Our assay laboratories measure enzyme reactions and nucleic acids in 96-well plates, and now and then in a single cuvette.
They need a benchtop absorbance reader that takes both and works from its own keys or from a computer.

1. Volume is 800 a year. Aim for 2,500 euro for parts and assembly, with tooling spread over five years.
2. It reads every well of a standard plate: 127.76 x 85.48 x 14.35 mm, wells 9 mm apart and 6.6 mm wide, A1 centred 14.38 and 11.24 mm from the edges.
3. It reads a standard cuvette: 12.5 mm square, 45 mm tall, 10 mm path, beam 15 mm above its foot.
4. Any wavelength from 220 to 900 nm can be set to 1 nm, with a bandwidth of 5 nm at most. Absorbance runs from 0 to 3.
5. Plates are held at 37 °C, even to 1.5 °C across the plate, in rooms of 15 to 30 °C.
6. It stands on 640 mm of bench width and 420 mm of depth, and is at most 240 mm high when shut. Plates are loaded from above without anything reaching past that footprint.
7. One person carries it: 16 kg at most.
8. A finger caught by the moving plate feels no more than 50 N.
9. Keys, the cuvette port's cover and the cuvette itself need no more than 5 N. The shut cover bears a 50 N push.
10. The lamp cannot fire while the cuvette port is open.
11. A full plate spilled at the loading place, about 35 ml, stays away from mains parts. Outside surfaces are wiped with 70% ethanol.
12. It runs on 230 V through a detachable lead and an IEC C14 inlet and meets IEC 61010-1. Data leaves by a 9-pin serial socket with 4-40 screw locks.

**Design reasoning**

**What the brief fixes**

Twelve columns at 9 mm need 99 mm of reading travel, plus the way out to the user. Any wavelength to 1 nm rules out a wheel of fixed filters. The chamber has about 0.17 m² of skin. At 8 W/m²K and 22 K above a cold room it loses 0.17 x 8 x 22 = 30 W, so two 25 W heaters suffice. The hard loads are small ones: a caught finger, a hand on the port's lid and spilled liquid.

**Fitting the plate's path into the footprint**

The chamber is 346 mm long, and the loaded carrier reaches 156 mm beyond it. That makes 502 mm, so the path runs along the width. The plate comes out to the right over a low deck, and the carrier ends 3 mm inside the 580 mm case. Most optics lie behind and under the chamber, and the supply lies under the deck.

| Choice | Taken | Alternative, and why it loses |
|---|---|---|
| Drawer direction | to the right | to the front: 502 mm against 420 mm of depth |
| Reaching eight rows | eight fibres, plate moves one way | one beam, plate moves both ways: 7 x 9 = 63 mm more depth, 443 mm in all |
| Drawer drive | belt, 20-tooth pulley | 2 mm lead screw: 2π x 0.26 N m / 2 mm x 0.3 = 245 N on a finger |
| Turning the grating | linear stepper on a 32 mm sine bar | motor on the axis: one 1.8° step is about 65 nm |
| Spectral purity | one monochromator with two order filters | two in series: less stray light, but twice the grating, drive and slits, against the cost aim |
| Case | moulded, 3.5 mm | 1 mm steel: about 3 kg more, which takes 14 kg past 16 |

**Choosing the wavelength**

A xenon flash lamp is imaged on the entrance slit. A toroidal grating with 800 lines/mm refocuses the light on the exit slit, 100 mm away and 69° round. Wavelength is 2 x 1250 nm x cos 34.5° x sin θ = 2060 sin θ. The sine bar makes this linear: 2060 / 32 = 64.4 nm per millimetre, or 0.19 nm for each 0.003 mm step. From 220 to 900 nm takes 3.4 to 14 mm of a travel that runs from -1 to 18 mm.

The 0.2 mm slits pass 0.2 x 12.5 = 2.5 nm. The order filters ride on the end of the same arm, so they need no drive of their own.

**Sharing one beam among nine places**

Behind the exit slit, a silica plate at 45° sends about 8% to a reference diode, which cancels changes from flash to flash. The rest goes on to a 0.6 mm fibre bundle. A tilted concave mirror on a stepper images that bundle, at full size, onto one of nine 1 mm bundles. The 0.2 mm margin at a radius of 7.8 mm allows 1.5° of motor error.

Eight bundles end in a lens bar at 9 mm pitch under the chamber. Each beam passes a 3 mm stop, a flush silica window and the well, then meets a collector lens and photodiode above. The ninth bundle's beam crosses the cuvette.

**Putting every plate in the same place**

The nest is 128.4 x 86.2 mm, which leaves 0.64 and 0.72 mm of play. A sprung pusher with a 30° nose takes up both by pressing the plate into the A1 corner. At the end of the stroke, the door frame holds the pusher back 4 mm, so the plate drops in freely.

The carriage runs on two 8 mm rods. Its 0.07 mm bush play over 66 mm lets the carrier's far end sink about 0.2 mm, against a 1 mm gap to the warm floor. Light barriers act 6 mm before the hard stops.

**Keeping heat in, and light and liquid out**

Foil heaters under foam warm the floor and roof. Each has a thermistor and a 60 °C cut-out, and the cut-outs are in series. A sprung flap shuts the plate's doorway.

The deck's recess falls toward the doorway and holds about 8 ml behind a sill. More liquid runs over the sill into a chute through the base. The supply stands beside the chute on 8 mm spacers. The cuvette pocket drains through its own hose.

The port's lid carries a magnet over a reed switch wired to the main board, which is to enable the lamp.

**Materials and processes at 800 a year**

| Pieces | Material | Process, and what it asks |
|---|---|---|
| Base, cover, hood, lid, flap | ABS V0 | injection moulding: even walls, draft, cored bosses |
| Chassis | galvanised steel, 2 mm | laser and brake: holes clear of the bend, clinch nuts |
| Chamber floor and roof, monochromator lid | aluminium 5052-H32 | laser, roof also bent: 2 mm inside radius |
| Monochromator housing | aluminium A356 | gravity die casting, then milling: draft, stock on the optical faces |
| Carrier, carriage, end frames, optical blocks | aluminium 6061-T6 | milling, black anodising: round inside corners, few set-ups |
| Mirror rotor | aluminium 6061-T6 | turning, then milling of the tilted mirror seat |
| Pusher | acetal | milling |
| Slits, flag, belt clamp | stainless 304 | laser |
| Springs | stainless 301 | coiling; laser and bending for the leaf |
| Keypad film, spacer, label, pane | PET | embossing, die cutting |
| Boards | FR4 | etching and reflow |

The monochromator's block would measure 145 x 133 x 50 mm, or 2.6 kg, and most of it would become chips. Casting avoids that.

Lamp, grating, lenses, fibres, steppers, bearings, belt, heaters, display, supply, fan and the switched C14 inlet are bought.

**Order of assembly**

1. Monochromator: bearings, table and drive, then grating, filters, slits, optical blocks and lamp.
2. Distributor, with one end of each fibre fitted.
3. Chamber: floor, heater, lens bar, sensors, drawer, rods and belt; then the roof with detectors and cuvette holder; then the flap.
4. Supply, main board and these units go on the chassis, and the fibres' far ends are plugged in.
5. Chassis into base, cover screwed on from below, hood from behind.

**Check against the brief**

| Target | Verdict |
|---|---|
| 1. Cost | not costed; the single monochromator, the casting and the bought units serve it. Parts, assembly and tooling over 4,000 readers must be priced before release |
| 2. Plate | met: pitch 9 mm, columns in the beam at 2.5 to 101.5 mm of a 260 mm stroke, 3 mm beam in 6.6 mm wells |
| 3. Cuvette | met: 12.8 mm pocket, beam 15 mm above its floor |
| 4. Wavelength | range and 0.19 nm step met; accuracy to 1 nm, or 0.016 mm at the rod, to be tested; bandwidth 2.5 nm from the slits, perhaps 4 nm with aberrations, to be tested; absorbance 3 to be tested |
| 5. Temperature | power met, 50 W against 30 W; evenness not shown, to be worked out and tested, as is holding 37 °C in a 30 °C room beside the warm electronics |
| 6. Size | met without plugs: 580 x 380 x 211 mm shut, drawer inside; 40 mm of depth is left behind for the plugs; if straight ones and their leads need more, angled ones must be specified |
| 7. Mass | 14 kg budgeted, to be weighed |
| 8. Finger | met at the motor's full torque: 0.26 N m / 6.37 mm = 41 N; impact to be tested |
| 9. Hand forces | cuvette 0.5 mm x 8 N/mm x 2 x 0.3 = 2.4 N of leaf friction, about 3 N on entry, and half the lid's weight, about 0.2 N: met; keys have 2.8 N domes plus the film, to be tested. Shut lid: 50 N x 84 mm / 4 over a strip 40 mm wide and 3 mm thick gives 17.5 MPa, against about 40 for ABS: met in the middle; the open back edge and the knuckles are still to be worked out |
| 10. Lamp lock | reed switch drawn; the circuit by which it cuts the lamp's supply isn't in the model yet and must be designed, then tested |
| 11. Spill, wiping | drained by sill and chute, but the plate's outer 11 mm lie beyond the recess, which must be lengthened under them; to be tested, as is ethanol on the case |
| 12. Mains, data | sockets met; IEC 61010-1 to be tested |

**Weak spots still open**

- From about 330 to 380 nm the edge of the blue filter stands in the beam, and from about 640 to 680 nm the joint between the two filters. The reference diode sits behind them and corrects the ratio, but some light is lost, so absorbance 3 must be shown there too.
- The feed bundle takes only the middle 0.6 mm of the 3 mm slit.
- The open lid rests on the case's crest, 21 mm behind its pins. A hand leaning on its end, 115 mm out, pulls on the pins with more than four times its force; the knuckles must be sized for that, or the lid's rest moved outward. The swinging lid also needs about 325 mm of free height.
- The cuvette holder stands on the heated roof, so cuvettes warm up while plates incubate.
- The flap is not airtight, and bleach must stay off the anodised aluminium.

design.py (build123d, millimetres) builds the pieces and their assembly, and ends with product, the parts list, where each made piece names the folder of its shop programs. Its other words: bodies: what moves as one, the first standing still; joins: how the copies of a body hold; joints: a tree, each at 0 in the pose drawn; stops: copies that meet at the end of a range; loops: pins that close a linkage; couples: gears, screws, belts and cables; followers: pushed along until they touch; springs: their two ends; order: each copy with the way it comes from, and how far; show: about six seconds of the product at work; bends: pressed aside as the other moves; in_place: wound, tied or threaded where it sits; yearly: how many are made in a year; spec: the ratings, loads, sizes and flows of such a product; harnesses: wires and cables with their ends, holds and runs, cut to length. Part 1 of 3:

FILE: design.py
"""Benchtop UV-visible absorbance microplate reader with a cuvette port."""
from functools import cache
from math import asin, cos, degrees, pi, radians, sin, sqrt, tan

from build123d import *


CUT, LOW = Mode.SUBTRACT, (Align.CENTER, Align.CENTER, Align.MIN)
UP, DOWN, LEFT, RIGHT, FORE, AFT = (0, 0, 1), (0, 0, -1), (-1, 0, 0), (1, 0, 0), (0, -1, 0), (0, 1, 0)
PITCH = {3: 0.5, 4: 0.7, 5: 0.8, 6: 1}
CLEAR = {3: 3.4, 4: 4.5}
CLINCH_HOLE = {3: 4.2, 4: 5.4}
MILL_R = 2.2


def grid(xs, ys):
    return [(x, y) for x in xs for y in ys]


def square(x, y, a, b=None):
    return grid((x - a / 2, x + a / 2), (y - (b or a) / 2, y + (b or a) / 2))


def at(place, *point):
    return tuple((place * Pos(*point)).position)


def way(place, direction):
    return tuple((place * Pos(*direction)).position - place.position)


def on(z, points):
    return [(p[0], p[1], z) for p in points]


# Case
WIDTH, DEPTH, WALL, DRAFT, EDGE = 580, 380, 3.5, 1.5, 4.5
LEAN = tan(radians(DRAFT))
BOTTOM_Z, RIM_Z, SEAM_Z, DECK_Z, BROW_Z = 12, 53, 68, 85, 166
FRONT_Y, CONSOLE_X, BEAD_X, BEAD_R, BEAD_END_R = 7.5, 432, 108, 6, 13
SLOPE, SLOPE_L, BROW_R, CONSOLE_BACK = 17, 154, 9, (230, 160)
LAP, LAP_PLAY = 2.5, 0.15  # half laps at the seams
SKIRT, SKIRT_DRAFT, SKIRT_R = (23, 557, 26, 373), 3, 4.5
GROOVE_PITCH, GROOVE_W, GROOVE_DEEP = 11.25, 2.8, 0.8
GROOVES_X = [WIDTH / 2 + k * GROOVE_PITCH for k in range(-23, 24)]
GROOVES_Y = [200 + k * GROOVE_PITCH for k in range(-14, 15)]
BAY_X, BAY_Y, HOOD_Y, HOOD_Z, HOOD_STEP, HOOD_DRAFT, HOOD_GROOVE_L = 557, 216, 235, 168, 4, 0.6, 28
HOOD_BACK = DEPTH - 0.5
TRAY, TRAY_DEEP = (436, 558, 49, 203), (10, 3)
DOOR_W, DOOR_Z, SILL_Z = 148, 117.5, 77.5
FEET, FOOT_D, FOOT_SEAT = grid((50, WIDTH - 50), (62, 318)), 34, 3.5
MID_BOSSES = [(330, 110), (280, 290)]
CASE_SCREWS = [(15, 30, 152), (15, 226, 152), (450, 16, 70), (567, 25, 70), (567, 355, 70), (15, 358, 70)]
VENTS = grid((13, WIDTH - 13), range(70, 200, 9))  # under the rim
CHUTE, WEEP_HOLES = (416, 440, 46, 206), grid((90, 185, 295, 380, 505), (45,))  # spills fall through to the bench
BAY_OPENING, BAY_GUSSET = (8.5, BAY_X - 8.5, HOOD_Y, DEPTH - 7), (23.5, 38)  # under the hood

# Control panel: x as in the product, y up the slope, z out of it
PANEL = Location((0, FRONT_Y + (BROW_Z - SEAM_Z) * LEAN, BROW_Z), (SLOPE, 0, 0))
CROWN, CROWN_H, FLANK = (BEAD_X, 408.5, 15.5, 139), 7, 9
CROWN_R = (CROWN[3] - CROWN[2]) ** 2 / (8 * CROWN_H) + CROWN_H / 2
BADGE, LABEL, LABEL_SINK = (18, 96, 114, 138), (18, 78, 15, 27), 0.3
PAD, PAD_FLOOR = (140, 317, 37.5, 117.5), 1.6
PCB, SPACER_T, FILM, EMBOSS = 1.6, 0.5, 0.254, 0.6  # 10 mil polyester
KEY_X, KEY_ROWS, KEY_W, KEY_H = 222.5, (69.5, 54), 19, 9.5
KEYS = [*[(KEY_X + x, KEY_ROWS[0], KEY_H) for x in (-52, -28, 0, 28, 52)],
        *[(KEY_X + x, KEY_ROWS[1], h) for x, h in ((-28, KEY_H), (0, KEY_H), (28, 14))]]
DRAWER_KEY = (299, KEY_ROWS[1])  # flat
DOMES, DOME_D, KEY_TRAVEL = [*[k[:2] for k in KEYS], DRAWER_KEY], 8.4, 0.3
KEY_ROOM, LCD_OPENING = (151, 313, 41.5, 78), (88.6, 23.6)  # the film is free round all keys, so that they click under 3.5 N
WINDOW_AT, WINDOW, PANE = (KEY_X, 92), (82, 17), (-51, 51, -15, 19)
LCD_HOLES, LCD_POST, KEY_PLUG = square(*WINDOW_AT, 108, 29), 10, (296, 95)
PAD_OPENING, SPRUE, SPRUE_HOLE = (162, 308, 72, 111.5), at(PANEL, 275, 48, 0), 8  # under the keypad
LID_X, LID_W, LID_T, LID_SEAT, LID_OPEN = 363, 90, 3, -6.5, 187.2  # the open lid lies back on the console's crest
HINGE_Y, HINGE_Z, KNUCKLE_R, KNUCKLE_L, KNUCKLE_FOOT, PIN_D = 130.5, 3.8, 3.5, 15, 13, 3
PIN_FREE, LID_BACK, LID_UPRIGHT = PIN_D + 0.2, HINGE_Y - 4, 90 + SLOPE
FIXED_KNUCKLES = (LID_X - LID_W / 2, LID_X + LID_W / 2 - KNUCKLE_L + 0.3)
TAB_Y, TAB_H, TAB_FRONT, TAB_BACK = 41, 7, (42, 32), (36, 29)  # widths at the foot and on top
LID_KNUCKLES = (KNUCKLE_L - LID_W / 2, LID_W / 2 - 2 * KNUCKLE_L)
HINGE, ABOUT_HINGE = PANEL * Pos(LID_X, HINGE_Y, HINGE_Z), Pos(-LID_X, -HINGE_Y, -HINGE_Z)
WELL, WELL_Z, LID_MAGNET = (329, 397, 60, 123), 170, (LID_X, 30, LID_SEAT + 0.5)
MAGNET_D, MAGNET_H, MAGNET_SEAT = 6, 3, 6.1

# Chassis and what stands on it
SHEET, BEND_R = 2, 2
CHASSIS, CHASSIS_Z, BACK_TOP, PORT_Z = (34, 546, 36, 366), 22, 160, 124
SERIAL_X, FAN_X, INLET_X, PORT_WINDOW = 354, 410, 485, (330, 515, 93, 155)
HOOD_SCREWS = grid((60, 300, 533), (PORT_Z,))
FAN_HOLES, SERIAL_HOLES = square(FAN_X, PORT_Z, 50), grid((SERIAL_X - 12.5, SERIAL_X + 12.5), (PORT_Z,))
JACK_D, JACK_PITCH, JACK_H = 2.85, 0.635, 6 - SHEET  # 4-40 UNC screw locks of the D-sub, level with its face
SUPPLY_POST = 8
SUPPLY, SUPPLY_HOLES = Location((497, 180, CHASSIS_Z + SUPPLY_POST), (0, 0, 90)), square(0, 0, 117, 77)
TERMINALS = [(71, -41 + 9.5 * k, 17) for k in range(7)]  # L, N, PE, -V, -V, +V, +V
EARTH, NUT_H, TAG_T, WASHER_T = (528, 338), 3.2, 1, 0.9
EARTH_TAGS = [CHASSIS_Z + k * (TAG_T + WASHER_T + NUT_H) for k in range(2)]  # the incoming earth lies lowest, under its own nut
BOARD, BOARD_SIZE, BOARD_POST = Pos(372, 293, CHASSIS_Z + 8), (136, 128), 10
BOARD_HOLES = [*square(0, 0, 126, 118), (0, -46)]

# Two-pole switch of the bought inlet, about the rocker's pivot: in each pole a sprung plunger tips a contact blade over centre
PIVOT, PIVOT_D, PIVOT_L, ROCKER_TILT, POLES, SWITCH_PLAY = Pos(0, 14, 2), 1.2, 15, 9, (-3.3, 3.3), 0.05
STEM_W, STEM_L, PLUNGER_D, BALL_D = 4, 9, 2.4, 2
TOGGLE_WIRE, TOGGLE_D, TOGGLE_FREE, TOGGLE_L = 0.3, 2.3, 7, 5
FULCRUM, FULCRUM_R, CRADLE_H, BLADE_ARM, BLADE_W, BLADE_T, CONTACT_X, CONTACT_H = 15, 0.5, 5, 7, 3, 0.6, 6, 1.5
BLADE_TILT = degrees(asin(FULCRUM / CRADLE_H * sin(radians(ROCKER_TILT)))) - ROCKER_TILT
PLUNGER_REACH = CRADLE_H * sin(radians(BLADE_TILT)) / sin(radians(ROCKER_TILT))

# Plate chamber, with y from the drawer's middle line
AXIS_Y, FLOOR_Z, FLOOR_T, CHAMBER_H, HALF = 126, 86, 4, 34, 92
CHAMBER = Pos(0, AXIS_Y, FLOOR_Z)
ROOF_Z = CHAMBER_H + SHEET
END_X, DOOR_X, END_T, WALL_SCREW_Y = 75, 411, 10, 74
WALL_SCREWS = grid((END_X + END_T / 2, DOOR_X + END_T / 2), (-WALL_SCREW_Y, WALL_SCREW_Y))
WALL_TAPS = [(4, 10, on(-END_T / 2, grid((-WALL_SCREW_Y, WALL_SCREW_Y), (y,))), along) for y, along in ((0, AFT), (CHAMBER_H, FORE))]
LEGS, LEG_H = grid((142, 375), (-82, 82)), 60
ROD_D, ROD_Y, ROD_Z, ROD_IN = 8, 53, 19.5, 5
MOUTH = ((54, 10.5), (45, 26))  # half widths and heights, for the carrier and for the plate
READ_X, WELL_PITCH = 297, 9
CHANNELS, BAR_SCREWS = [(k - 3.5) * WELL_PITCH for k in range(8)], (-42, 42)
BAR_W, BAR_L, LENS_BAR_H, DETECTOR_BAR_H = 14, 96, 22, 16
LENS_SEAT, LENS_SINK, BEAM_D, DIODE_L = 6.1, 3, 5, 15
STOP_D, COLLECTOR_D, COLLECTOR_SEAT, COLLECTOR_SINK = 3, 7, 8.1, 4  # the beam is under 3 wide in the well, and under 6 at the collector
FERRULE_D, FERRULE_L, PROUD, SHOULDER_D, SHOULDER_L = 3, 6, 2, 2, 2
FLOOR_WINDOW, WINDOW_SEAM = (READ_X - 4, READ_X + 4, -37, 37), 0.5  # a seam of neutral-cure silicone lets the warm floor grow round the silica
DETECTOR_BOARD = (-20, 22, -48, 60)
FLOOR_HEATER, ROOF_HEATER, HEATER_T, FOAM_T = (132, 404, -58, 58), (120, 418, -62, 62), 1, 6
CUTOUTS = [(200, 74), (325, 74)]  # on the roof, under the floor
CUTOUT_HOLES = [grid((x - 12, x + 12), (y,)) for x, y in CUTOUTS]

# Drawer, with x and y from the middle of the seated plate
PLATE, PLATE_R = (127.76, 85.48, 14.35), 3.18  # SBS plate
NEST_L, NEST_W, LEDGE_T, LEAD_IN = 128.4, 86.2, 2.5, 0.8  # SBS nest
NEST = (PLATE[0] / 2 - NEST_L, PLATE[0] / 2, -PLATE[1] / 2, NEST_W - PLATE[1] / 2)  # well A1 lies in the datum corner, front right
HOME_X, STROKE, CARRIER_GAP, CARRIER_T = 245, 260, 1, 8
DRAWER = CHAMBER * Pos(HOME_X, 0, CARRIER_GAP)
CARRIER, CARRIER_WINDOW, GRIP_W, GRIP_Z = (-140, 72, -52, 52), (-60, 60, -39, 39), 40, 4.5
CARRIAGE, CARRIAGE_H, WEB_T, WEB_HALF, PAD_Y = (-159, -95, -62, 62), 21, 9, 42, 65
CARRIAGE_SCREWS, BUSH_D = grid((-132, -104), (-25, 25)), 10
PUSHER_Y, PUSHER_W, PUSHER_X, PUSHER_RANGE, NOSE_ANGLE = 44, 11, (-112, -59), (-4.5, 2.5), 30
PUSHER_LUG, SPRING_X, SPRING_D, RELIEF = (-90, -86, 9), -134, 5, 4
SPRING_L = PUSHER_X[0] - SPRING_X
CLAMP_X, CLAMP_W, CLAMP_PITCH, FLAG_T = -121, 12, 11, 1
CARRIAGE_Z, CLAMP_SCREWS = CARRIER_GAP + CARRIER_T, grid((0,), (-CLAMP_PITCH / 2, CLAMP_PITCH / 2))
PARK_Z, PARK_SINK = CARRIAGE_Z + WEB_T / 2, 2.2  # two magnets keep the unpowered drawer in, with about 7 N
PAD_TAPS = [(3, 6.5, [(CLAMP_X, y, ROD_Z - CARRIAGE_Z + z) for _, z in CLAMP_SCREWS], along) for y, along in ((-PAD_Y, AFT), (PAD_Y, FORE))]
BELT_W, BELT_OUT, BELT_IN, PINION = 6, 0.38, 0.25, 20  # GT2, teeth
BELT_Y = PAD_Y + PINION / pi + BELT_OUT
MOTOR_X, IDLER_X, IDLER_POST, MOTOR_PITCH, MOTOR_SLIDE, TEETH_AT = 107, 402, 15, 31, 4, 11.5
SENSORS = [(HOME_X + CLAMP_X + s, -PAD_Y - FLAG_T / 2) for s in (0, STROKE)]
SENSOR_HOLES, SENSOR_NOSE = [(x + s, y) for x, y in SENSORS for s in (-9, 9)], 10
FLOOR_TAPS = {3: SENSOR_HOLES + CUTOUT_HOLES[1] + grid((READ_X,), BAR_SCREWS), 4: [(IDLER_X, BELT_Y)]}
FLAP_R, FLAP_W, FLAP_H, FLAP_KNUCKLE, FLAP_Z = 3, 146, 35, 10, -6
CLIP_Y, CLIP_GROOVE_D, CLIP_GROOVE_W = HALF + SHEET + 0.4, 2.3, 0.65  # DIN 6799 clips
FLAP_X, FLAP_PIN_L = DOOR_X + END_T + FLAP_R, 193
FLAP = CHAMBER * Pos(FLAP_X, 0, FLAP_Z)
COIL_WIRE, COIL_R, COIL_PITCH, COIL_TURNS, COIL_LEG, LEG_TILT = 0.5, 2.1, 0.6, 12, 16, (6.7, 13.7)

# Cuvette holder
HOLDER_AT, HOLDER, HOLDER_H = (365, -32), (-26, 18, -19, 31), 50
NECK, NECK_Z, GASKET_W, GASKET_T = (-11, 11, -12, 24), 41, 7, 5  # the well's floor squeezes the gasket by 30%
HOLDER_PLACE = CHAMBER * Pos(*HOLDER_AT, ROOF_Z)
CUVETTE, POCKET, POCKET_DEEP, BEAM_OVER_FLOOR = 12.5, 12.8, 29, 15  # standard 10 mm cuvette
CORNERS, CORNER_D = square(0, 0, POCKET - 2), 4.5
CUVETTE_BEAM = HOLDER_H - POCKET_DEEP + BEAM_OVER_FLOOR
DRAIN, DRAIN_TAP, DRAIN_OUTLET = (0, HOLDER[2], HOLDER_H - POCKET_DEEP), (5, 13), (HOLDER_AT[0], 18, 64)
HOLDER_SCREWS, LEAF_SCREW_Y, LEAF_HOLE = ((-18, 6), (10, 6)), 18.5, 3.2
LEAF, LEAF_T, LEAF_W, LEAF_R = ((23, 0.25), (11.2, 0.25), (5.6, -14), (7.4, -17.5)), 0.5, 6, 2

# Monochromator, about the grating's axis with the entrance slit on +x
MONO_LEG_H, FOCUS, DEVIATION, BEAM_Z = 10, 100, 69, 34.5  # Seya-Namioka mount, in focus over the whole swing
MONO = Pos(125, 331, CHASSIS_Z + MONO_LEG_H)
EXIT = Rot(0, 0, -DEVIATION)
MONO_H, MONO_WALL, MONO_FLOOR, HUB_D, HUB_H, BEARING_D, SHAFT_D = 50, 9, 6, 26, 12, 16, 8
CAST_STOCK, PORT_STOCK, BEARING_SEAT = 1.5, 2.5, BEARING_D + 0.02
MONO_LEGS = [(-25, -98), (20, 25), (80, -55.5)]
MONO_LID_SCREWS = [(-25, 25.4), (85, 25.4), (80.7, -55.5), (-25, -97.9)]
ARM_L, ARM_W, ARM_HEAD, ARM_ANGLE, TABLE_R, TABLE_T, TABLE_Z = 89, 12, 8, -90, 17, 8, HUB_H + 2
FILTER_EDGES = (-14, 3.5, 17.5)  # the blue filter covers the whole beam from 375 nm, the red one from 680
GRATING_TURN, GRATING_R = -DEVIATION / 2 - ARM_ANGLE, 121.4  # drawn at zero order; 800 lines/mm give 190 to 1000 nm at 5.3 to 29 degrees
SINE_BAR, SINE_TRAVEL, SINE_STEP, ROD_FACE_D = 32, (-1, 18), (24, 39), 7  # 64.4 nm a millimetre, 0.2 nm a full step
SWING = [round(degrees(asin(s / SINE_BAR)), 1) for s in SINE_TRAVEL]
DOWEL_D, DOWEL_SEAT, DOWEL_IN, ANCHOR, RETURN_D, RETURN_Z = 3, 2.98, 4, (-29, -SINE_BAR), 6, 10
RETURN_L = -ANCHOR[0] - DOWEL_D
SLIT, SLIT_T = (3, 0.2), 0.1  # band of 2.5 to 4 nm
CONDENSER_L, CONDENSER_W, SPLITTER_L, SPLITTER_W, OPTIC_H = 30, 56, 47, 34, 20
OPTIC_SCREWS, OPTIC_DOWELS, LAMP_SCREWS, LENS_AT = [(-13, -6), (13, 6)], [(-13, 6), (13, -6)], grid((-23, 23), (0,)), 22.5
SPLITTER_AT, SPLITTER, FEED_OFFSET = 11, 10, 0.35  # the slanted plate shifts the slit's image sideways, and the feed bundle stands on that image
SPLITTER_SEAT = Plane((0, -SPLITTER / 2, SPLITTER_AT), x_dir=(1, 0, 1), z_dir=AFT).location
ENTRANCE_PORT = Plane((FOCUS, 0, BEAM_Z), x_dir=AFT, z_dir=RIGHT).location
SLIT_PORTS = [ENTRANCE_PORT, EXIT * ENTRANCE_PORT]
DRIVE_PORT, DRIVE_SCREWS, SNOUT_D = Plane((-40, -29.5, 22.5), x_dir=AFT, z_dir=LEFT).location, grid((-22, 22), (0,)), 12
LAMP_SIDE, EXIT_SIDE = (MONO * port * Pos(0, 0, SLIT_T) for port in SLIT_PORTS)

# Distributor, whose tilted concave mirror images the 0.6 feed bundle inside one 1 mm bundle of the ring
DISTRIBUTOR_AXIS, DISTRIBUTOR_W, DISTRIBUTOR_L, DISTRIBUTOR_BORE, PILOT_SEAT = 25, 44, 74, (21.6, 78), (22.02, 3)  # NEMA 17 pilot
DISTRIBUTOR = Plane((77, 106, CHASSIS_Z + DISTRIBUTOR_AXIS), x_dir=AFT, z_dir=RIGHT).location
DISTRIBUTOR_SCREWS, NOSE_D, NOSE_L = [(0, -DISTRIBUTOR_AXIS, z) for z in (12, 66)], 32, 12
ROTOR_D, ROTOR_L, ROTOR_BORE, ROTOR_SEAT, ROTOR_SCREW_Z, ROTOR_AT = 20.5, 17, 5, 12, 6, 12
MIRROR_D, MIRROR_R, MIRROR_T, MIRROR_TILT, MIRROR_Z = 18, 50, 3, 4.5, 30
MIRROR_SEAT = Location((0, 0, MIRROR_Z - ROTOR_AT), (-MIRROR_TILT, 0, 0)) * Pos(0, 0, -MIRROR_T)
RING = (126, 162, 198, 234, 306, 342, 18, 54, 90)  # rows A to H, cuvette; the dark place at 270 is the rotor's home
FIBRE_PORTS = [Pos(0, 0, MIRROR_Z) * Rot(0, 0, turn) * Rot(0, aim, 0) * Pos(0, 0, MIRROR_R) for turn, aim in (*grid(RING, (2 * MIRROR_TILT,)), (270, 0))]

# Ferrule seats: the fibre's face with z along the fibre and x toward the set screw, and the depth of that screw's hole
DISTRIBUTOR_SEATS = list(zip(FIBRE_PORTS, [NOSE_D / 4] * len(RING) + [NOSE_D / 2]))
LENS_BAR_SEATS = [(Plane((0, y, FERRULE_L - LENS_BAR_H), x_dir=RIGHT, z_dir=DOWN).location, BAR_W / 2) for y in CHANNELS]
HOLDER_SEATS = [(Plane((HOLDER[0] + FERRULE_L, 0, CUVETTE_BEAM), x_dir=UP, z_dir=LEFT).location, NECK_Z - CUVETTE_BEAM)]
FEED_SEATS = [(Plane((FEED_OFFSET, 0, SPLITTER_L - FERRULE_L), x_dir=FORE, z_dir=UP).location, OPTIC_H / 2)]


# Features, added to the piece that is being built

def outline(x0, x1, y0, y1, r=0, plane=Plane.XY):
    with BuildSketch(plane) as sketch:
        with Locations(((x0 + x1) / 2, (y0 + y1) / 2)):
            RectangleRounded(x1 - x0, y1 - y0, r) if r else Rectangle(x1 - x0, y1 - y0)
    return sketch.sketch


def grown(box, by):
    return box[0] - by, box[1] + by, box[2] - by, box[3] + by


def block(x0, x1, y0, y1, z0, z1, r=0, taper=0, mode=Mode.ADD):
    face = outline(x0, x1, y0, y1, r, Plane.XY.offset(z0)).face()
    return extrude(face if z1 > z0 else -face, abs(z1 - z0), taper=taper, mode=mode)


def facing(direction, points):
    return [Plane(p, z_dir=direction).location for p in points]


def peg(d, length, points=((0, 0, 0),), along=UP, draft=0, mode=Mode.ADD):
    with Locations(*facing(along, points)):
        if draft:
            Cone(d / 2, d / 2 + length * tan(radians(draft)), length, align=LOW, mode=mode)
        else:
            Cylinder(d / 2, length, align=LOW, mode=mode)


def bore(d, depth, points=((0, 0, 0),), along=UP, draft=0):
    peg(d, depth, points, along, draft, CUT)


def tapped(d, depth, points, along=UP):
    bore(d, depth, points, along)
    bore(d - PITCH[d], depth + 3 * PITCH[d], points, along)


def ferrule_taps(seats):
    return [(3, reach, [at(place, reach, 0, FERRULE_L / 2)], way(place, LEFT)) for place, reach in seats]


def ferrule_seats(seats):
    """A shoulder sets each fibre's focus, and a set screw holds it."""
    for place, _ in seats:
        bore(FERRULE_D, FERRULE_L + PROUD, [place.position], way(place, UP))
        bore(SHOULDER_D, SHOULDER_L, [place.position], way(place, DOWN))
    for taps in ferrule_taps(seats):
        tapped(*taps)


def groove(start, outward, run):
    """The steel of one groove with sloping flanks, from a point on the face."""
    across = Vector(outward).cross(Vector(run))
    with BuildPart() as steel:
        with BuildSketch(Plane(start, x_dir=across, z_dir=across.cross(Vector(outward)))):
            foot, mouth = GROOVE_W / 2 - GROOVE_DEEP, GROOVE_W / 2 + 1
            Polygon((-foot, -GROOVE_DEEP), (foot, -GROOVE_DEEP), (mouth, 1), (-mouth, 1), align=None)
        extrude(amount=Vector(run).length, dir=Vector(run).normalized())
    return steel.part


# Bodies of the case; w is how far inside the outer skin they lie

def deck_body(w, height):
    """The deck with the bead that runs along the front, standing on z = 0."""
    with BuildPart() as deck:
        block(*grown((BEAD_X, WIDTH, 0, DEPTH), -w), 0, height - w, taper=DRAFT)
        fillet(deck.edges().group_by(Axis.Z)[-1].sort_by(Axis.X)[0], BEAD_END_R - w)
        rounded = [e for e in deck.edges() if e.center().Z > 0.1 and (e.center().Y < w + 1 or e.center().X > WIDTH - w - 1 and e.center().Y < DEPTH / 2 + 1)]
        fillet(rounded, BEAD_R - w)
    return deck.part


def console_body(w):
    brow, crest = at(PANEL, 0, 0, 0)[1:], at(PANEL, 0, SLOPE_L, 0)[1:]
    with BuildPart() as console:
        with BuildSketch(Plane.YZ) as side:
            Polygon((FRONT_Y - SEAM_Z * LEAN, 0), (CONSOLE_BACK[0], 0), CONSOLE_BACK, crest, brow, align=None)
            if w:
                offset(amount=-w)
            fillet(side.vertices().sort_by(Axis.Y)[-2:], BROW_R - w)
        extrude(amount=WIDTH)
        block(w, CONSOLE_X - w, 0, DEPTH, SEAM_Z, crest[1], taper=DRAFT, mode=Mode.INTERSECT)
        ends = console.faces().sort_by(Axis.X)
        fillet([e for f in (ends[0], ends[-1]) for e in f.edges() if e.center().Z > SEAM_Z + 1 and e.center().Y < BAY_Y], EDGE - w)
    return console.part


def bay_section(w, y, z):
    """The stepped section of the rear bay, from z up."""
    high, low, inset = HOOD_Z + HOOD_STEP - w, HOOD_Z - w, lambda h: w + (h - SEAM_Z) * LEAN
    with BuildSketch(Plane.XZ.offset(-y)) as section:
        Polygon((inset(z), z), (BAY_X - inset(z), z), (BAY_X - inset(low), low), (CONSOLE_X + HOOD_STEP - 0.4 * w, low),
                (CONSOLE_X - 0.4 * w, high), (inset(high), high), align=None)
    return section.sketch


def bay_body(w, back):
    with BuildPart() as bay:
        extrude(bay_section(w, back, SEAM_Z), back - BAY_Y)
        split(bisect_by=Plane((0, BAY_Y + w, SEAM_Z), z_dir=(0, 1, -LEAN)))
        front = bay.faces().sort_by(Axis.Y)[0].edges()
        shoulders = bay.edges().filter_by(Axis.Y).filter_by(lambda e: abs(e.center().X - CONSOLE_X) > 20)
        fillet([e for e in front + shoulders if e.center().Z > DECK_Z], EDGE - w)
    return bay.part


def crown_body(w, foot):
    """The crowned panel with its conical flanks, above the level foot of the slope."""
    x0, x1, y0, y1 = CROWN
    r = CROWN_R - w
    with BuildPart() as crown:
        with BuildSketch(Plane.XZ):
            Polygon((x0 + w / 3, r), (x0 + w / 3 - 2 * FLANK, r - 2 * CROWN_H), (x1 - w / 3 + 2 * FLANK, r - 2 * CROWN_H), (x1 - w / 3, r), align=None)
        revolve(crown.pending_faces[0].rotate(Axis.X, -20), Axis.X, 40)
        split(bisect_by=Plane.XY.offset(CROWN_R - CROWN_H + foot))
    return Pos(0, (y0 + y1) / 2, CROWN_H - CROWN_R) * crown.part


def panel_recess(box, floor, height=15):
    """A recess in the slope, its back wall laid over to draw upward."""
    x0, x1, y0, y1 = grown(box, height * LEAN)
    with BuildPart() as recess:
        loft([outline(*box, plane=Plane.XY.offset(floor)), outline(x0, x1, y0, y1 + height * tan(radians(SLOPE)), plane=Plane.XY.offset(floor + height))], ruled=True)
    return PANEL * recess.part


def display_opening():
    return panel_recess(PAD_OPENING, -4, 7)


def tray_body(w):
    """The deck's recess, which deepens toward the flap."""
    fall = (TRAY_DEEP[0] - TRAY_DEEP[1]) / (TRAY[1] - TRAY[0])
    with BuildPart() as tray:
        block(*grown((CONSOLE_X - 10, *TRAY[1:]), w), DECK_Z + 1, SEAM_Z, taper=DRAFT)
        split(bisect_by=Plane((TRAY[0], 0, DECK_Z - TRAY_DEEP[0] - w), z_dir=(-fall, 0, 1)))
    return tray.part


def lap_body(w, height):
    with BuildPart() as lap:
        for x0, x1, y0, r in ((0, CONSOLE_X, FRONT_Y, EDGE), (BEAD_X, WIDTH, 0, BEAD_R)):
            with BuildSketch(Plane.XY.offset(SEAM_Z)) as plan:
                add(outline(*grown((x0, x1, y0, DEPTH), -w)))
                fillet(plan.vertices().group_by(Axis.Y)[0], r - w)
            extrude(amount=height)
    return lap.part


@cache
def cover_body(w):
    lid_seat = (LID_X - LID_W / 2 - 0.4, LID_X + LID_W / 2 + 0.4, CROWN[2] - 0.7, HINGE_Y + 2.5)
    with BuildPart() as body:
        add(Pos(0, 0, SEAM_Z) * deck_body(w, DECK_Z - SEAM_Z))
        block(w, CONSOLE_X, BAY_Y, DEPTH - w, SEAM_Z, DECK_Z - w, taper=DRAFT)
        add(tray_body(w), mode=CUT)
        add([console_body(w), bay_body(w, HOOD_Y + 2 * w), PANEL * crown_body(w, -w - 0.5)])
        add(panel_recess(grown((PAD[0], PAD[1] + 2, *PAD[2:]), w + 0.2), PAD_FLOOR - w), mode=CUT)
        add(panel_recess(grown(lid_seat, w), LID_SEAT - w), mode=CUT)
        block(*grown(WELL, w + 1), WELL_Z + 40, WELL_Z - w, r=4 + w, taper=DRAFT, mode=CUT)
    return body.part


@cache
def cover_outside():
    with BuildPart() as body:
        add([cover_body(0), bay_body(WALL / 2 + LAP_PLAY, HOOD_Y + LAP)])
        add([panel_recess(BADGE, -0.6, 2), panel_recess(grown(LABEL, 0.3), -LABEL_SINK, 2)], mode=CUT)
        block(TRAY[0] - 0.5, TRAY[0] + 2, TRAY[2] - 1, TRAY[3] + 1, SILL_Z - 4.5, SILL_Z, taper=DRAFT)  # sill that holds drips back; more runs down the base's chute
        block(*grown(BAY_OPENING, LAP), DECK_Z, DECK_Z + LAP, taper=DRAFT)  # kerb inside the hood
        x0, _, _, y1 = BAY_OPENING
        block(x0 + 1, x0 + BAY_GUSSET[0], y1 - BAY_GUSSET[1], y1 - 1, DECK_Z, DECK_Z + LAP, taper=-DRAFT, mode=CUT)
        _, y, z = HINGE.position
        for x in FIXED_KNUCKLES:
            with BuildSketch(Plane.YZ.offset(x)):
                with Locations((y, z)):
                    Circle(KNUCKLE_R)
                    Trapezoid(2 * (KNUCKLE_R + KNUCKLE_FOOT * LEAN), KNUCKLE_FOOT, 90 - DRAFT, align=(Align.CENTER, Align.MAX))
            knuckle = extrude(amount=KNUCKLE_L - 0.3, mode=Mode.PRIVATE)
            add(knuckle & block(x, x + KNUCKLE_L - 0.3, y - 9, y + 9, z - KNUCKLE_FOOT, z + 9, taper=0.6, mode=Mode.PRIVATE))
        with BuildSketch(Plane(PANEL * Plane.YZ.offset(LID_X).location)):  # rib that traps light
            Polygon((LID_BACK - 4.4, LID_SEAT - 1), (LID_BACK - 1.8, LID_SEAT - 1), (LID_BACK, -1), (LID_BACK - 2.2, -1), align=None)
        extrude(amount=LID_W / 2 - KNUCKLE_L - 1.5, both=True)
    return body.part


def cover_moulding():
    with BuildPart() as cover:
        add(cover_outside())
        add([cover_body(WALL), lap_body(WALL / 2 - LAP_PLAY, LAP + 0.3), display_opening()], mode=CUT)
        with BuildSketch(Plane.XY.offset(SEAM_Z)):
            x0, x1, y0, y1 = BAY_OPENING
            Polygon((x0, y0), (x1, y0), (x1, y1), (x0 + BAY_GUSSET[0], y1), (x0, y1 - BAY_GUSSET[1]), align=None)
        extrude(amount=DECK_Z + LAP - SEAM_Z, taper=DRAFT, mode=CUT)
        block(CONSOLE_X - 10, TRAY[0], AXIS_Y - DOOR_W / 2 - 0.5, AXIS_Y + DOOR_W / 2 + 0.5, SEAM_Z, DOOR_Z, taper=0.6, mode=CUT)
        add(Pos(HOLDER_AT[0], AXIS_Y + HOLDER_AT[1]) * block(*grown(NECK, 1.5), WELL_Z - 4, WELL_Z + 1, 2, DRAFT, Mode.PRIVATE), mode=CUT)
        with BuildPart(mode=Mode.PRIVATE) as bosses:
            peg(10, 24, CASE_SCREWS, draft=0.6)
            add(cover_body(WALL - 0.5), mode=Mode.INTERSECT)
        add(bosses.part)
        for point in CASE_SCREWS:
            bore(5, 8, [point])
            bore(4.6, 15 if point[2] > DECK_Z else 11.5, [point], draft=-1)
        _, y, z = HINGE.position
        for x in FIXED_KNUCKLES:
            block(x + 2.2, x + KNUCKLE_L - 2.5, y - 1.4, y + 1.4, z - KNUCKLE_FOOT - 3, z - 3.3, taper=DRAFT, mode=CUT)
    return cover.part


def make_cover():
    with BuildPart() as cover:
        add(cover_moulding())
        with Locations(SPRUE):
            Cylinder(SPRUE_HOLE / 2, 3 * WALL, mode=CUT)
        bore(PIN_D, LID_W, [at(HINGE, -LID_W / 2, 0, 0)], RIGHT)
    return cover.part


@cache
def base_body(w):
    with BuildPart() as rim:
        block(*grown((0, CONSOLE_X, FRONT_Y, DEPTH), -w), SEAM_Z, RIM_Z + w, taper=DRAFT)
        fillet([e for e in rim.edges() if e.center().Z < SEAM_Z - 1 and e.center().Y < DEPTH - 9 and e.center().X < CONSOLE_X - 9], EDGE - w)
    with BuildPart() as body:
        block(*grown(SKIRT, -w), RIM_Z + w, BOTTOM_Z + w, taper=SKIRT_DRAFT)
        fillet([e for e in body.edges() if e.center().Z < RIM_Z - 1], SKIRT_R - w)
        add([rim.part, Pos(0, 0, SEAM_Z) * deck_body(w, SEAM_Z - RIM_Z).mirror(Plane.XY)])
    return body.part


def skirt_grooves():
    lean, drop = tan(radians(SKIRT_DRAFT)), RIM_Z - BOTTOM_Z
    sides = {FORE: grid(GROOVES_X, SKIRT[2:3]), AFT: grid(GROOVES_X, SKIRT[3:]), LEFT: grid(SKIRT[:1], GROOVES_Y), RIGHT: grid(SKIRT[1:2], GROOVES_Y)}
    steel = {out: groove((0, 0, RIM_Z), out, (Vector(out) * lean + UP) * -drop) for out in sides}
    return [Pos(*p) * steel[out] for out, points in sides.items() for p in points]


def make_base():
    floor, seat = BOTTOM_Z + WALL, CHASSIS_Z - SHEET
    with BuildPart() as base:
        add([base_body(0), lap_body(WALL / 2 + LAP_PLAY, LAP)])
        add([base_body(WALL), lap_body(WALL - 0.3, LAP)], mode=CUT)
        for x in (130, 240, 350, 480):  # ribs under the chassis
            block(x - 1, x + 1, CHASSIS[2] + 8, CHASSIS[3] - 8, floor, seat, taper=1)
        peg(10, seat - floor, on(floor, FEET + MID_BOSSES), draft=-1)
        bore(CLEAR[4], seat, on(0, FEET + MID_BOSSES + WEEP_HOLES))
        block(*grown(CHUTE, 3), SEAM_Z, floor, r=6, taper=-1)
        block(*CHUTE, SEAM_Z, BOTTOM_Z, r=3, taper=-1, mode=CUT)
        peg(10, DRAIN_OUTLET[2] - RIM_Z - 1, [DRAIN_OUTLET], DOWN, draft=1)  # socket for the cuvette's drain hose
        bore(6, DRAIN_OUTLET[2] - RIM_Z - 3, [DRAIN_OUTLET], DOWN, draft=-1)
        bore(4, DRAIN_OUTLET[2] - RIM_Z, [DRAIN_OUTLET], DOWN)
        for x, y, z in CASE_SCREWS:  # screw wells
            peg(13.5, z - RIM_Z - 1, [(x, y, z)], DOWN, draft=1)
            bore(8.6, z - RIM_Z - 2, [(x, y, z - 3)], DOWN, draft=1)
        bore(CLEAR[4], 3, CASE_SCREWS, DOWN)
        with BuildSketch(Plane.XY.offset(RIM_Z + WALL)) as slots:
            with Locations(*VENTS):
                Rectangle(12, 4)
        extrude([-f for f in slots.sketch.faces()], WALL, taper=DRAFT, mode=CUT)
        add(skirt_grooves(), mode=CUT)
    return base.part


@cache
def hood_body(w):
    with BuildPart() as body:
        extrude(-bay_section(w, HOOD_Y + 0.2, DECK_Z - 2 - 3 * w).face(), HOOD_BACK - w - HOOD_Y - 0.2, taper=HOOD_DRAFT)
        fillet([e for e in body.edges() if e.center().Z > DECK_Z + 9 and e.center().Y > HOOD_Y + 9
                and (abs(e.center().X - CONSOLE_X) > 20 or e.center().Y > HOOD_BACK - 9)], EDGE - w)
    return body.part


def hood_lap():
    return bay_body(WALL / 2 - LAP_PLAY, HOOD_Y + LAP + 0.4)


def make_rear_hood():
    panel, (x0, x1, z0, z1) = CHASSIS[3], PORT_WINDOW
    sag = (HOOD_BACK - HOOD_Y) * tan(radians(HOOD_DRAFT))
    with BuildPart() as hood:
        add(hood_body(0))
        add([hood_body(WALL), hood_lap()], mode=CUT)
        split(bisect_by=Plane.XY.offset(DECK_Z))
        tops = [(x, HOOD_Z - sag + HOOD_STEP * (x < CONSOLE_X)) for x in GROOVES_X[:-1] if abs(x - CONSOLE_X - 2) > 5]
        add([groove((x, HOOD_BACK, z - 0.5), UP, (0, -HOOD_GROOVE_L, 0.9) if x > CONSOLE_X else (0, -7, 0.3)) for x, z in tops], mode=CUT)
        add([groove((x, HOOD_BACK - 0.4, z), AFT, (0, 0, -9 if x0 - 4 < x < x1 + 4 or min(abs(x - s[0]) for s in HOOD_SCREWS) < 8 else DECK_Z - z)) for x, z in tops], mode=CUT)
        inside = Plane.XZ.offset(WALL - HOOD_BACK)
        extrude(outline(*grown(PORT_WINDOW, 2.2), 5, inside), HOOD_BACK - WALL - panel - 0.5, taper=1)
        extrude(outline(*PORT_WINDOW, 3, Plane.XZ.offset(-HOOD_BACK)), HOOD_BACK - panel, taper=1, mode=CUT)
        seats = [(x, panel, z) for x, z in HOOD_SCREWS]
        peg(13.5, HOOD_BACK - panel - 2, seats, AFT, draft=1)
        bore(CLEAR[4], 3, seats, AFT)
        bore(8.6, HOOD_BACK - panel, [(x, y + 3, z) for x, y, z in seats], AFT, draft=1)
    return hood.part


def lid_body(w):
    """The lid with its finger tab, in the panel's frame."""
    with BuildPart() as body:
        add(crown_body(w, LID_SEAT))
        block(LID_X - LID_W / 2 + w, LID_X + LID_W / 2 - w, CROWN[2] + w, LID_BACK + w, LID_SEAT, CROWN_H + 1, taper=1, mode=Mode.INTERSECT)
        for y, (foot, top), z in ((CROWN[2], TAB_FRONT, TAB_H), (TAB_Y, TAB_BACK, 4.3)):
            with BuildSketch(Plane((LID_X, y, 0), x_dir=RIGHT, z_dir=FORE)):
                Polygon((w - foot / 2, LID_SEAT), (foot / 2 - w, LID_SEAT), (top / 2 - w / 2, z - w), (w / 2 - top / 2, z - w), align=None)
        loft(ruled=True)
        if not w:
            split(bisect_by=Plane((0, CROWN[2], LID_SEAT), z_dir=(0, 1, -LEAN)))
            for x in (LID_X - LID_W / 2, LID_X + LID_W / 2):  # clear of the fixed knuckles
                block(x - KNUCKLE_L + 0.3, x + KNUCKLE_L - 0.3, HINGE_Y - 6.6, HINGE_Y, LID_SEAT, CROWN_H, taper=-1, mode=CUT)
    return body.part


def make_cuvette_lid():
    with BuildPart() as shell:
        add(lid_body(0))
        add(lid_body(LID_T), mode=CUT)
        block(LID_X - LID_W / 2 + 1, LID_X + LID_W / 2 - 1, TAB_Y + 2, TAB_Y + 3.6, 3.5, LID_SEAT, taper=1)  # light trap
        peg(MAGNET_D + 3, 10, [LID_MAGNET], draft=1)
        bore(MAGNET_SEAT, MAGNET_H, [LID_MAGNET])
        bore(MAGNET_D - 1, 8, [LID_MAGNET], draft=-1)
        block(LID_X - LID_W, LID_X + LID_W, HINGE_Y - 8.4, HINGE_Y, LID_SEAT, -0.5, taper=SLOPE, mode=CUT)
    with BuildPart() as lid:
        add(ABOUT_HINGE * shell.part)
        for x in LID_KNUCKLES:
            with BuildSketch(Plane.YZ.offset(x)):
                Circle(KNUCKLE_R)
                Polygon((-6, -3.4), (0, -3.4), (0, 0), (-3, 0), (-6, -1.2), align=None)
                Circle(PIN_FREE / 2, mode=CUT)
            extrude(amount=KNUCKLE_L)
    return lid.part


# Keypad, built about the middle of the display window

PAD_PLACE = PANEL * Pos(*WINDOW_AT, PAD_FLOOR)
PAD_BOX = (PAD[0] - WINDOW_AT[0], PAD[1] - WINDOW_AT[0], PAD[2] - WINDOW_AT[1], PAD[3] - WINDOW_AT[1])


def on_pad(points):
    return [(p[0] - WINDOW_AT[0], p[1] - WINDOW_AT[1]) for p in points]


def key_pads(z):
    """The embossed keys, with walls at 45 degrees."""
    with BuildPart() as pads:
        for (x, y), (_, _, h) in zip(on_pad(KEYS), KEYS):
            block(x - KEY_W / 2, x + KEY_W / 2, y - h / 2, y + h / 2, z, z + EMBOSS, r=1 + EMBOSS, taper=45)
    return pads.part


def make_overlay():
    with BuildPart() as overlay:
        with BuildSketch():
            add(outline(*PAD_BOX))
            RectangleRounded(*WINDOW, 2, mode=CUT)
        extrude(amount=FILM)
        add(key_pads(FILM))
        add(key_pads(0), mode=CUT)
    return overlay.part


def pad_layer(thickness):
    with BuildPart() as layer:
        with BuildSketch():
            add(outline(*PAD_BOX, 1))
            RectangleRounded(*LCD_OPENING, 2.3, mode=CUT)
        extrude(amount=thickness)
    return layer.part


def make_key_spacer():
    with BuildPart() as spacer:
        add(pad_layer(SPACER_T))
        extrude(Pos(*WINDOW_AT).inverse() * outline(*KEY_ROOM, 4), SPACER_T, mode=CUT)
    return spacer.part


def make_key_board():
    with BuildPart() as board:
        add(pad_layer(PCB))
        bore(CLINCH_HOLE[3], PCB, on_pad(LCD_HOLES))
    return board.part


def make_pane():
    """Clear polyester, stuck over the overlay's window."""
    return slab(*PANE, 0, SPACER_T, 1)


def make_label():
    with BuildPart() as label:
        block(0, LABEL[1] - LABEL[0], 0, LABEL[3] - LABEL[2], 0, SPACER_T, r=1)
    return label.part


# Chassis and plate chamber

def holes(*groups):
    with BuildSketch() as sketch:
        for d, points in groups:
            with Locations(*[p[:2] for p in points]):
                Circle(d / 2)
    return sketch.sketch


def spots(place, points):
    return [at(place, *p) for p in points]


LEG_SPOTS = spots(CHAMBER, LEGS) + spots(MONO, MONO_LEGS)


def chassis_floor_holes():
    with BuildSketch() as sketch:
        add(holes((CLINCH_HOLE[4], FEET + MID_BOSSES), (CLEAR[4], LEG_SPOTS + spots(DISTRIBUTOR, DISTRIBUTOR_SCREWS)), (4, [EARTH]),
                  (CLEAR[3], spots(SUPPLY, SUPPLY_HOLES)), (CLINCH_HOLE[3], spots(BOARD, BOARD_HOLES))))
        add(outline(*grown((*CHUTE[:2], 0, CHUTE[3]), 6), 5))
    return sketch.sketch


def chassis_back_holes():
    with BuildSketch() as sketch:
        add(holes((CLINCH_HOLE[4], HOOD_SCREWS), (CLEAR[4], FAN_HOLES)))
        with Locations((INLET_X, PORT_Z)):
            RectangleRounded(27.5, 47.5, 2)  # IEC C14 inlet module
        with Locations((SERIAL_X, PORT_Z)):
            RectangleRounded(20.5, 11.4, 3)  # D-sub 9, with room for the plug's shell
            SlotCenterToCenter(SERIAL_HOLES[1][0] - SERIAL_HOLES[0][0], CLEAR[3])
        for x in range(-24, 25, 6):  # fan guard
            with Locations((FAN_X + x, PORT_Z)):
                SlotOverall(round(2 * sqrt(28 ** 2 - x ** 2)), 4, rotation=90)
    return sketch.sketch


def make_chassis():
    x0, x1, y0, y1 = CHASSIS
    with BuildPart() as chassis:
        with BuildSketch(Plane.YZ.offset(x0)):
            with BuildLine():
                FilletPolyline((y0, CHASSIS_Z - SHEET / 2), (y1 - SHEET / 2, CHASSIS_Z - SHEET / 2), (y1 - SHEET / 2, BACK_TOP), radius=BEND_R + SHEET / 2)
            trace(line_width=SHEET)
        extrude(amount=x1 - x0, dir=RIGHT)
        extrude(chassis_floor_holes(), CHASSIS_Z, mode=CUT)
        extrude(Plane.XZ.offset(-y1) * chassis_back_holes(), SHEET, mode=CUT)
    return chassis.part


def motor_slots(x, y):
    """NEMA 17 seat, slotted to tighten the belt."""
    with BuildSketch() as sketch:
        with Locations((x, y)):
            SlotCenterToCenter(MOTOR_SLIDE, 23)
            with GridLocations(MOTOR_PITCH, MOTOR_PITCH, 2, 2):
                SlotCenterToCenter(MOTOR_SLIDE, CLEAR[3])
    return sketch.sketch


def make_chamber_floor():
    with BuildPart() as floor:
        with BuildSketch():
            add(outline(END_X, DOOR_X + END_T, -HALF + 0.2, HALF - 0.2, 1))
            add([motor_slots(MOTOR_X, BELT_Y), outline(*grown(FLOOR_WINDOW, WINDOW_SEAM)), holes((CLEAR[4], WALL_SCREWS + LEGS), (8, SENSORS), *FLOOR_TAPS.items())], mode=CUT)
        extrude(amount=-FLOOR_T)
    return floor.part


def roof_holes():
    return holes((CLEAR[4], WALL_SCREWS), (COLLECTOR_D, grid((READ_X,), CHANNELS)), (CLINCH_HOLE[3], CUTOUT_HOLES[0]),
                 (CLEAR[3], grid((READ_X,), BAR_SCREWS) + spots(Pos(*HOLDER_AT), HOLDER_SCREWS)))


def roof_side():
    """A side of the roof in x and z, with the ear for the flap's pin."""
    end, low = FLAP_X + 3.6, FLAP_Z - 4
    with BuildSketch() as side:
        Polygon((END_X, 1 - FLOOR_T), (DOOR_X - 7, 1 - FLOOR_T), (DOOR_X, low), (end, low), (end, -2), (DOOR_X + END_T, 4), (DOOR_X + END_T, ROOF_Z), (END_X, ROOF_Z), align=None)
        fillet(side.vertices().filter_by(lambda v: v.Y < CHAMBER_H), 2)
        add(holes((PIN_D + 0.3, [(FLAP_X, FLAP_Z)])), mode=CUT)
    return side.sketch


def make_chamber_roof():
    y, z = HALF + SHEET / 2, ROOF_Z - SHEET / 2
    with BuildPart() as roof:
        with BuildSketch(Plane.YZ):
            with BuildLine():
                FilletPolyline((-y, -20), (-y, z), (y, z), (y, -20), radius=BEND_R + SHEET / 2)
            trace(line_width=SHEET)
        extrude(amount=WIDTH, dir=RIGHT)
        extrude(Plane.XZ * roof_side(), 2 * HALF, both=True, mode=Mode.INTERSECT)
        extrude(roof_holes(), ROOF_Z, mode=CUT)
    return roof.part


def end_plate():
    """Stands across the chamber with its inner face on z = 0; x across, y up."""
    with BuildPart() as plate:
        block(-HALF + 0.2, HALF - 0.2, 0, CHAMBER_H, -END_T, 0)
        fillet(plate.edges().filter_by(Axis.Z).group_by(Axis.Y)[-1], BEND_R + 0.5)
        bore(ROD_D, ROD_IN + 0.1, [(-ROD_Y, ROD_Z, 0), (ROD_Y, ROD_Z, 0)], DOWN)
        for taps in WALL_TAPS:
            tapped(*taps)
    return plate.part


def make_end_wall():
    with BuildPart() as wall:
        add(end_plate())
        bore(MAGNET_SEAT, PARK_SINK, [(0, PARK_Z, 0)], DOWN)
    return wall.part


def make_door_frame():
    with BuildPart() as frame:
        add(end_plate())
        with BuildSketch() as mouth:
            for half, height in MOUTH:
                Rectangle(2 * half, 2 * height)
            fillet(mouth.vertices().filter_by(lambda v: (abs(v.X), abs(v.Y)) in MOUTH), 3.5)
        extrude(amount=-END_T, mode=CUT)
        block(-PUSHER_Y - PUSHER_W / 2 - 2, 4 - MOUTH[1][0], 6, PUSHER_LUG[2] + LEDGE_T + CARRIER_GAP + 1, -RELIEF, 0, r=2.5, mode=CUT)  # its floor stops the pusher
    return frame.part


def make_lens_bar():
    with BuildPart() as bar:
        block(-BAR_W / 2, BAR_W / 2, -BAR_L / 2, BAR_L / 2, -LENS_BAR_H, 0, r=1)
        for d, depth in ((LENS_SEAT, LENS_SINK), (STOP_D, LENS_BAR_H - FERRULE_L - SHOULDER_L)):
            bore(d, depth, grid((0,), CHANNELS), DOWN)  # pitch 9 of the 96-well plate
        ferrule_seats(LENS_BAR_SEATS)
        bore(CLEAR[3], LENS_BAR_H, grid((0,), BAR_SCREWS), DOWN)
    return bar.part


def make_detector_bar():
    with BuildPart() as bar:
        block(-BAR_W / 2, BAR_W / 2, -BAR_L / 2, BAR_L / 2, 0, DETECTOR_BAR_H, r=1)
        block(-4.5, 4.5, -37, 37, DETECTOR_BAR_H - 7.5, DETECTOR_BAR_H, r=3.5, mode=CUT)
        bore(COLLECTOR_SEAT, COLLECTOR_SINK, grid((0,), CHANNELS))
        bore(COLLECTOR_D, DETECTOR_BAR_H, grid((0,), CHANNELS))
        bore(3, DETECTOR_BAR_H, grid((0,), BAR_SCREWS))
    return bar.part


def blanket(box, thickness):
    """A foil heater or its foam, with windows for the optics."""
    with BuildPart() as sheet:
        with BuildSketch():
            add(outline(*box, 3))
            add(Pos(READ_X, 0) * outline(*grown((-BAR_W / 2, BAR_W / 2, -BAR_L / 2, BAR_L / 2), 2), 2), mode=CUT)
            if box == ROOF_HEATER:
                add(Pos(*HOLDER_AT) * outline(*grown(HOLDER, 2), 2), mode=CUT)
        extrude(amount=thickness)
    return sheet.part


def make_floor_insulation():
    return blanket(FLOOR_HEATER, FOAM_T)


def make_roof_insulation():
    return blanket(ROOF_HEATER, FOAM_T)


def make_main_board():
    with BuildPart() as board:
        with BuildSketch():
            RectangleRounded(*BOARD_SIZE, 2)
        extrude(amount=PCB)
        bore(3.2, PCB, BOARD_HOLES)
    return board.part


def make_detector_board():
    with BuildPart() as board:
        block(*DETECTOR_BOARD, 0, PCB, r=2)
        bore(3.2, PCB, grid((0,), BAR_SCREWS))
    return board.part


# Drawer

def make_carrier():
    x0, x1, y0, y1 = NEST
    with BuildPart() as carrier:
        block(*CARRIER, 0, CARRIER_T, r=3)
        block(*CARRIER_WINDOW, 0, CARRIER_T, r=6.5, mode=CUT)
        block(*NEST, CARRIER_T - LEAD_IN, CARRIER_T, r=MILL_R, taper=-45, mode=CUT)
        with BuildSketch(Plane.XY.offset(LEDGE_T)):
            add(outline(*NEST))  # SBS nest
            add(holes((6, grid((x0 + 1, x1 - 1), (y0 + 1, y1 - 1)))))
            add(outline(PUSHER_X[0] + PUSHER_RANGE[0], PUSHER_X[1] + PUSHER_RANGE[1], PUSHER_Y - PUSHER_W / 2, PUSHER_Y + PUSHER_W / 2, MILL_R))
            add(outline(SPRING_X, PUSHER_X[0], PUSHER_Y - 2.8, PUSHER_Y + 2.8))
            add(holes((4.4, grid((SPRING_X + 2.2,), (PUSHER_Y - 2.8, PUSHER_Y + 2.8)))))
        extrude(amount=CARRIER_T, mode=CUT)
        block(-GRIP_W / 2, GRIP_W / 2, *CARRIER[2:], GRIP_Z, CARRIER_T, mode=CUT)
        bore(4, CARRIER_T, CARRIAGE_SCREWS)
        bore(3, 0.5, [(x1 + 4.5, y0 + 8, CARRIER_T)], DOWN)  # marks well A1
    return carrier.part


def make_carriage():
    x0, x1, _, side = CARRIAGE
    with BuildPart() as carriage:
        with BuildSketch():
            add(outline(*CARRIAGE, 1))
            add(outline(CLAMP_X - CLAMP_W, CLAMP_X + CLAMP_W, -PAD_Y, PAD_Y))  # pads for belt clamp and flag
            add(holes((14, grid((CLAMP_X - CLAMP_W, CLAMP_X + CLAMP_W), (-side - 7, side + 7)))), mode=CUT)
        extrude(amount=CARRIAGE_H)
        block(x0, x1, -WEB_HALF, WEB_HALF, WEB_T, CARRIAGE_H, mode=CUT)
        bore(BUSH_D, x1 - x0, on(ROD_Z - CARRIAGE_Z, grid((x0,), (-ROD_Y, ROD_Y))), RIGHT)
        bore(CLEAR[4], WEB_T, CARRIAGE_SCREWS)
        bore(MAGNET_SEAT, MAGNET_H, [(x0, 0, WEB_T / 2)], RIGHT)
        for taps in PAD_TAPS:
            tapped(*taps)
    return carriage.part

def make_pusher():
    """Its slanted nose presses the plate into the A1 corner of the nest."""
    y0, y1 = PUSHER_Y - PUSHER_W / 2 + 0.1, PUSHER_Y + PUSHER_W / 2 - 0.1
    back = Vector(AFT).rotate(Axis.Z, NOSE_ANGLE)
    corner = Vector(PLATE_R - PLATE[0] / 2, PLATE[1] / 2 - PLATE_R) + back * PLATE_R
    with BuildPart() as pusher:
        block(*PUSHER_X, y0, y1, 0, CARRIER_T - LEDGE_T - 0.2, r=MILL_R)
        block(*PUSHER_LUG[:2], y0, y1, 0, PUSHER_LUG[2])
        split(bisect_by=Plane(corner, z_dir=back))
    return pusher.part


def make_pusher_spring():
    return ring(SPRING_D, SPRING_D - 2 * COIL_WIRE, SPRING_L)


def side_plate(low, thickness):
    with BuildPart() as plate:
        block(-CLAMP_W / 2, CLAMP_W / 2, low - ROD_Z, CARRIAGE_H / 2, 0, thickness, r=1)
        bore(CLEAR[3], thickness, CLAMP_SCREWS)
    return plate.part


def make_belt_clamp():
    return side_plate(ROD_Z - CARRIAGE_H / 2, SHEET)


def make_flag():
    return side_plate(5.5, FLAG_T)


def make_flap():
    """Its pin lies along x, and z points out of the chamber."""
    with BuildPart() as flap:
        block(-FLAP_W / 2, FLAP_W / 2, FLAP_R + 0.5, FLAP_H, 0, -FLAP_R, r=2, taper=1)
        for x in (-FLAP_W / 2 + 2, FLAP_W / 2 - 2 - FLAP_KNUCKLE):
            block(x, x + FLAP_KNUCKLE, 0, FLAP_R + 1, -FLAP_R, 0)
            peg(2 * FLAP_R, FLAP_KNUCKLE, [(x, 0, 0)], RIGHT)
        bore(PIN_FREE, FLAP_W, [(-FLAP_W / 2, 0, 0)], RIGHT)
    return flap.part


COIL_ANGLE = 360 * COIL_TURNS + 90 + sum(LEG_TILT)


def make_flap_spring():
    height = COIL_PITCH * COIL_ANGLE / 360
    with BuildPart() as spring:
        add(ring(2 * COIL_R + COIL_PITCH, 2 * COIL_R - COIL_PITCH, height + COIL_PITCH, -COIL_PITCH / 2))
        peg(COIL_WIRE, COIL_LEG, [(COIL_R, 0, 0)], FORE)
        end = Rot(0, 0, COIL_ANGLE)
        peg(COIL_WIRE, COIL_LEG, [at(end, COIL_R, 0, height)], way(end, AFT))
    return spring.part


def make_flap_pin():
    with BuildPart() as pin:
        Cylinder(PIN_D / 2, FLAP_PIN_L)
        for z in (CLIP_Y, -CLIP_Y - CLIP_GROOVE_W):
            add(ring(PIN_D + 1, CLIP_GROOVE_D, CLIP_GROOVE_W, z), mode=CUT)
    return pin.part


# Cuvette holder

def make_cuvette_holder():
    half = POCKET / 2
    with BuildPart() as holder:
        block(*HOLDER, 0, NECK_Z, r=2)
        block(*NECK, NECK_Z, HOLDER_H, r=2)
        block(-half, half, -half, half, HOLDER_H - POCKET_DEEP, HOLDER_H, mode=CUT)  # takes the standard 12.5 cuvette
        block(-half, half, -half, half, HOLDER_H - LEAD_IN, HOLDER_H, r=MILL_R, taper=-45, mode=CUT)
        bore(CORNER_D, POCKET_DEEP, on(HOLDER_H, CORNERS), DOWN)
        block(-4, 4, 0, 14, HOLDER_H - 19, HOLDER_H, r=3.2, mode=CUT)
        for d, x in ((LENS_SEAT, -half - LENS_SINK), (BEAM_D, HOLDER[0] + FERRULE_L + SHOULDER_L)):
            bore(d, HOLDER[1] - x, [(HOLDER[1], 0, CUVETTE_BEAM)], LEFT)
        ferrule_seats(HOLDER_SEATS)
        tapped(*DRAIN_TAP, [DRAIN], AFT)
        tapped(3, 8, HOLDER_SCREWS)
        tapped(3, 8, [(0, LEAF_SCREW_Y, HOLDER_H)], DOWN)
    return holder.part
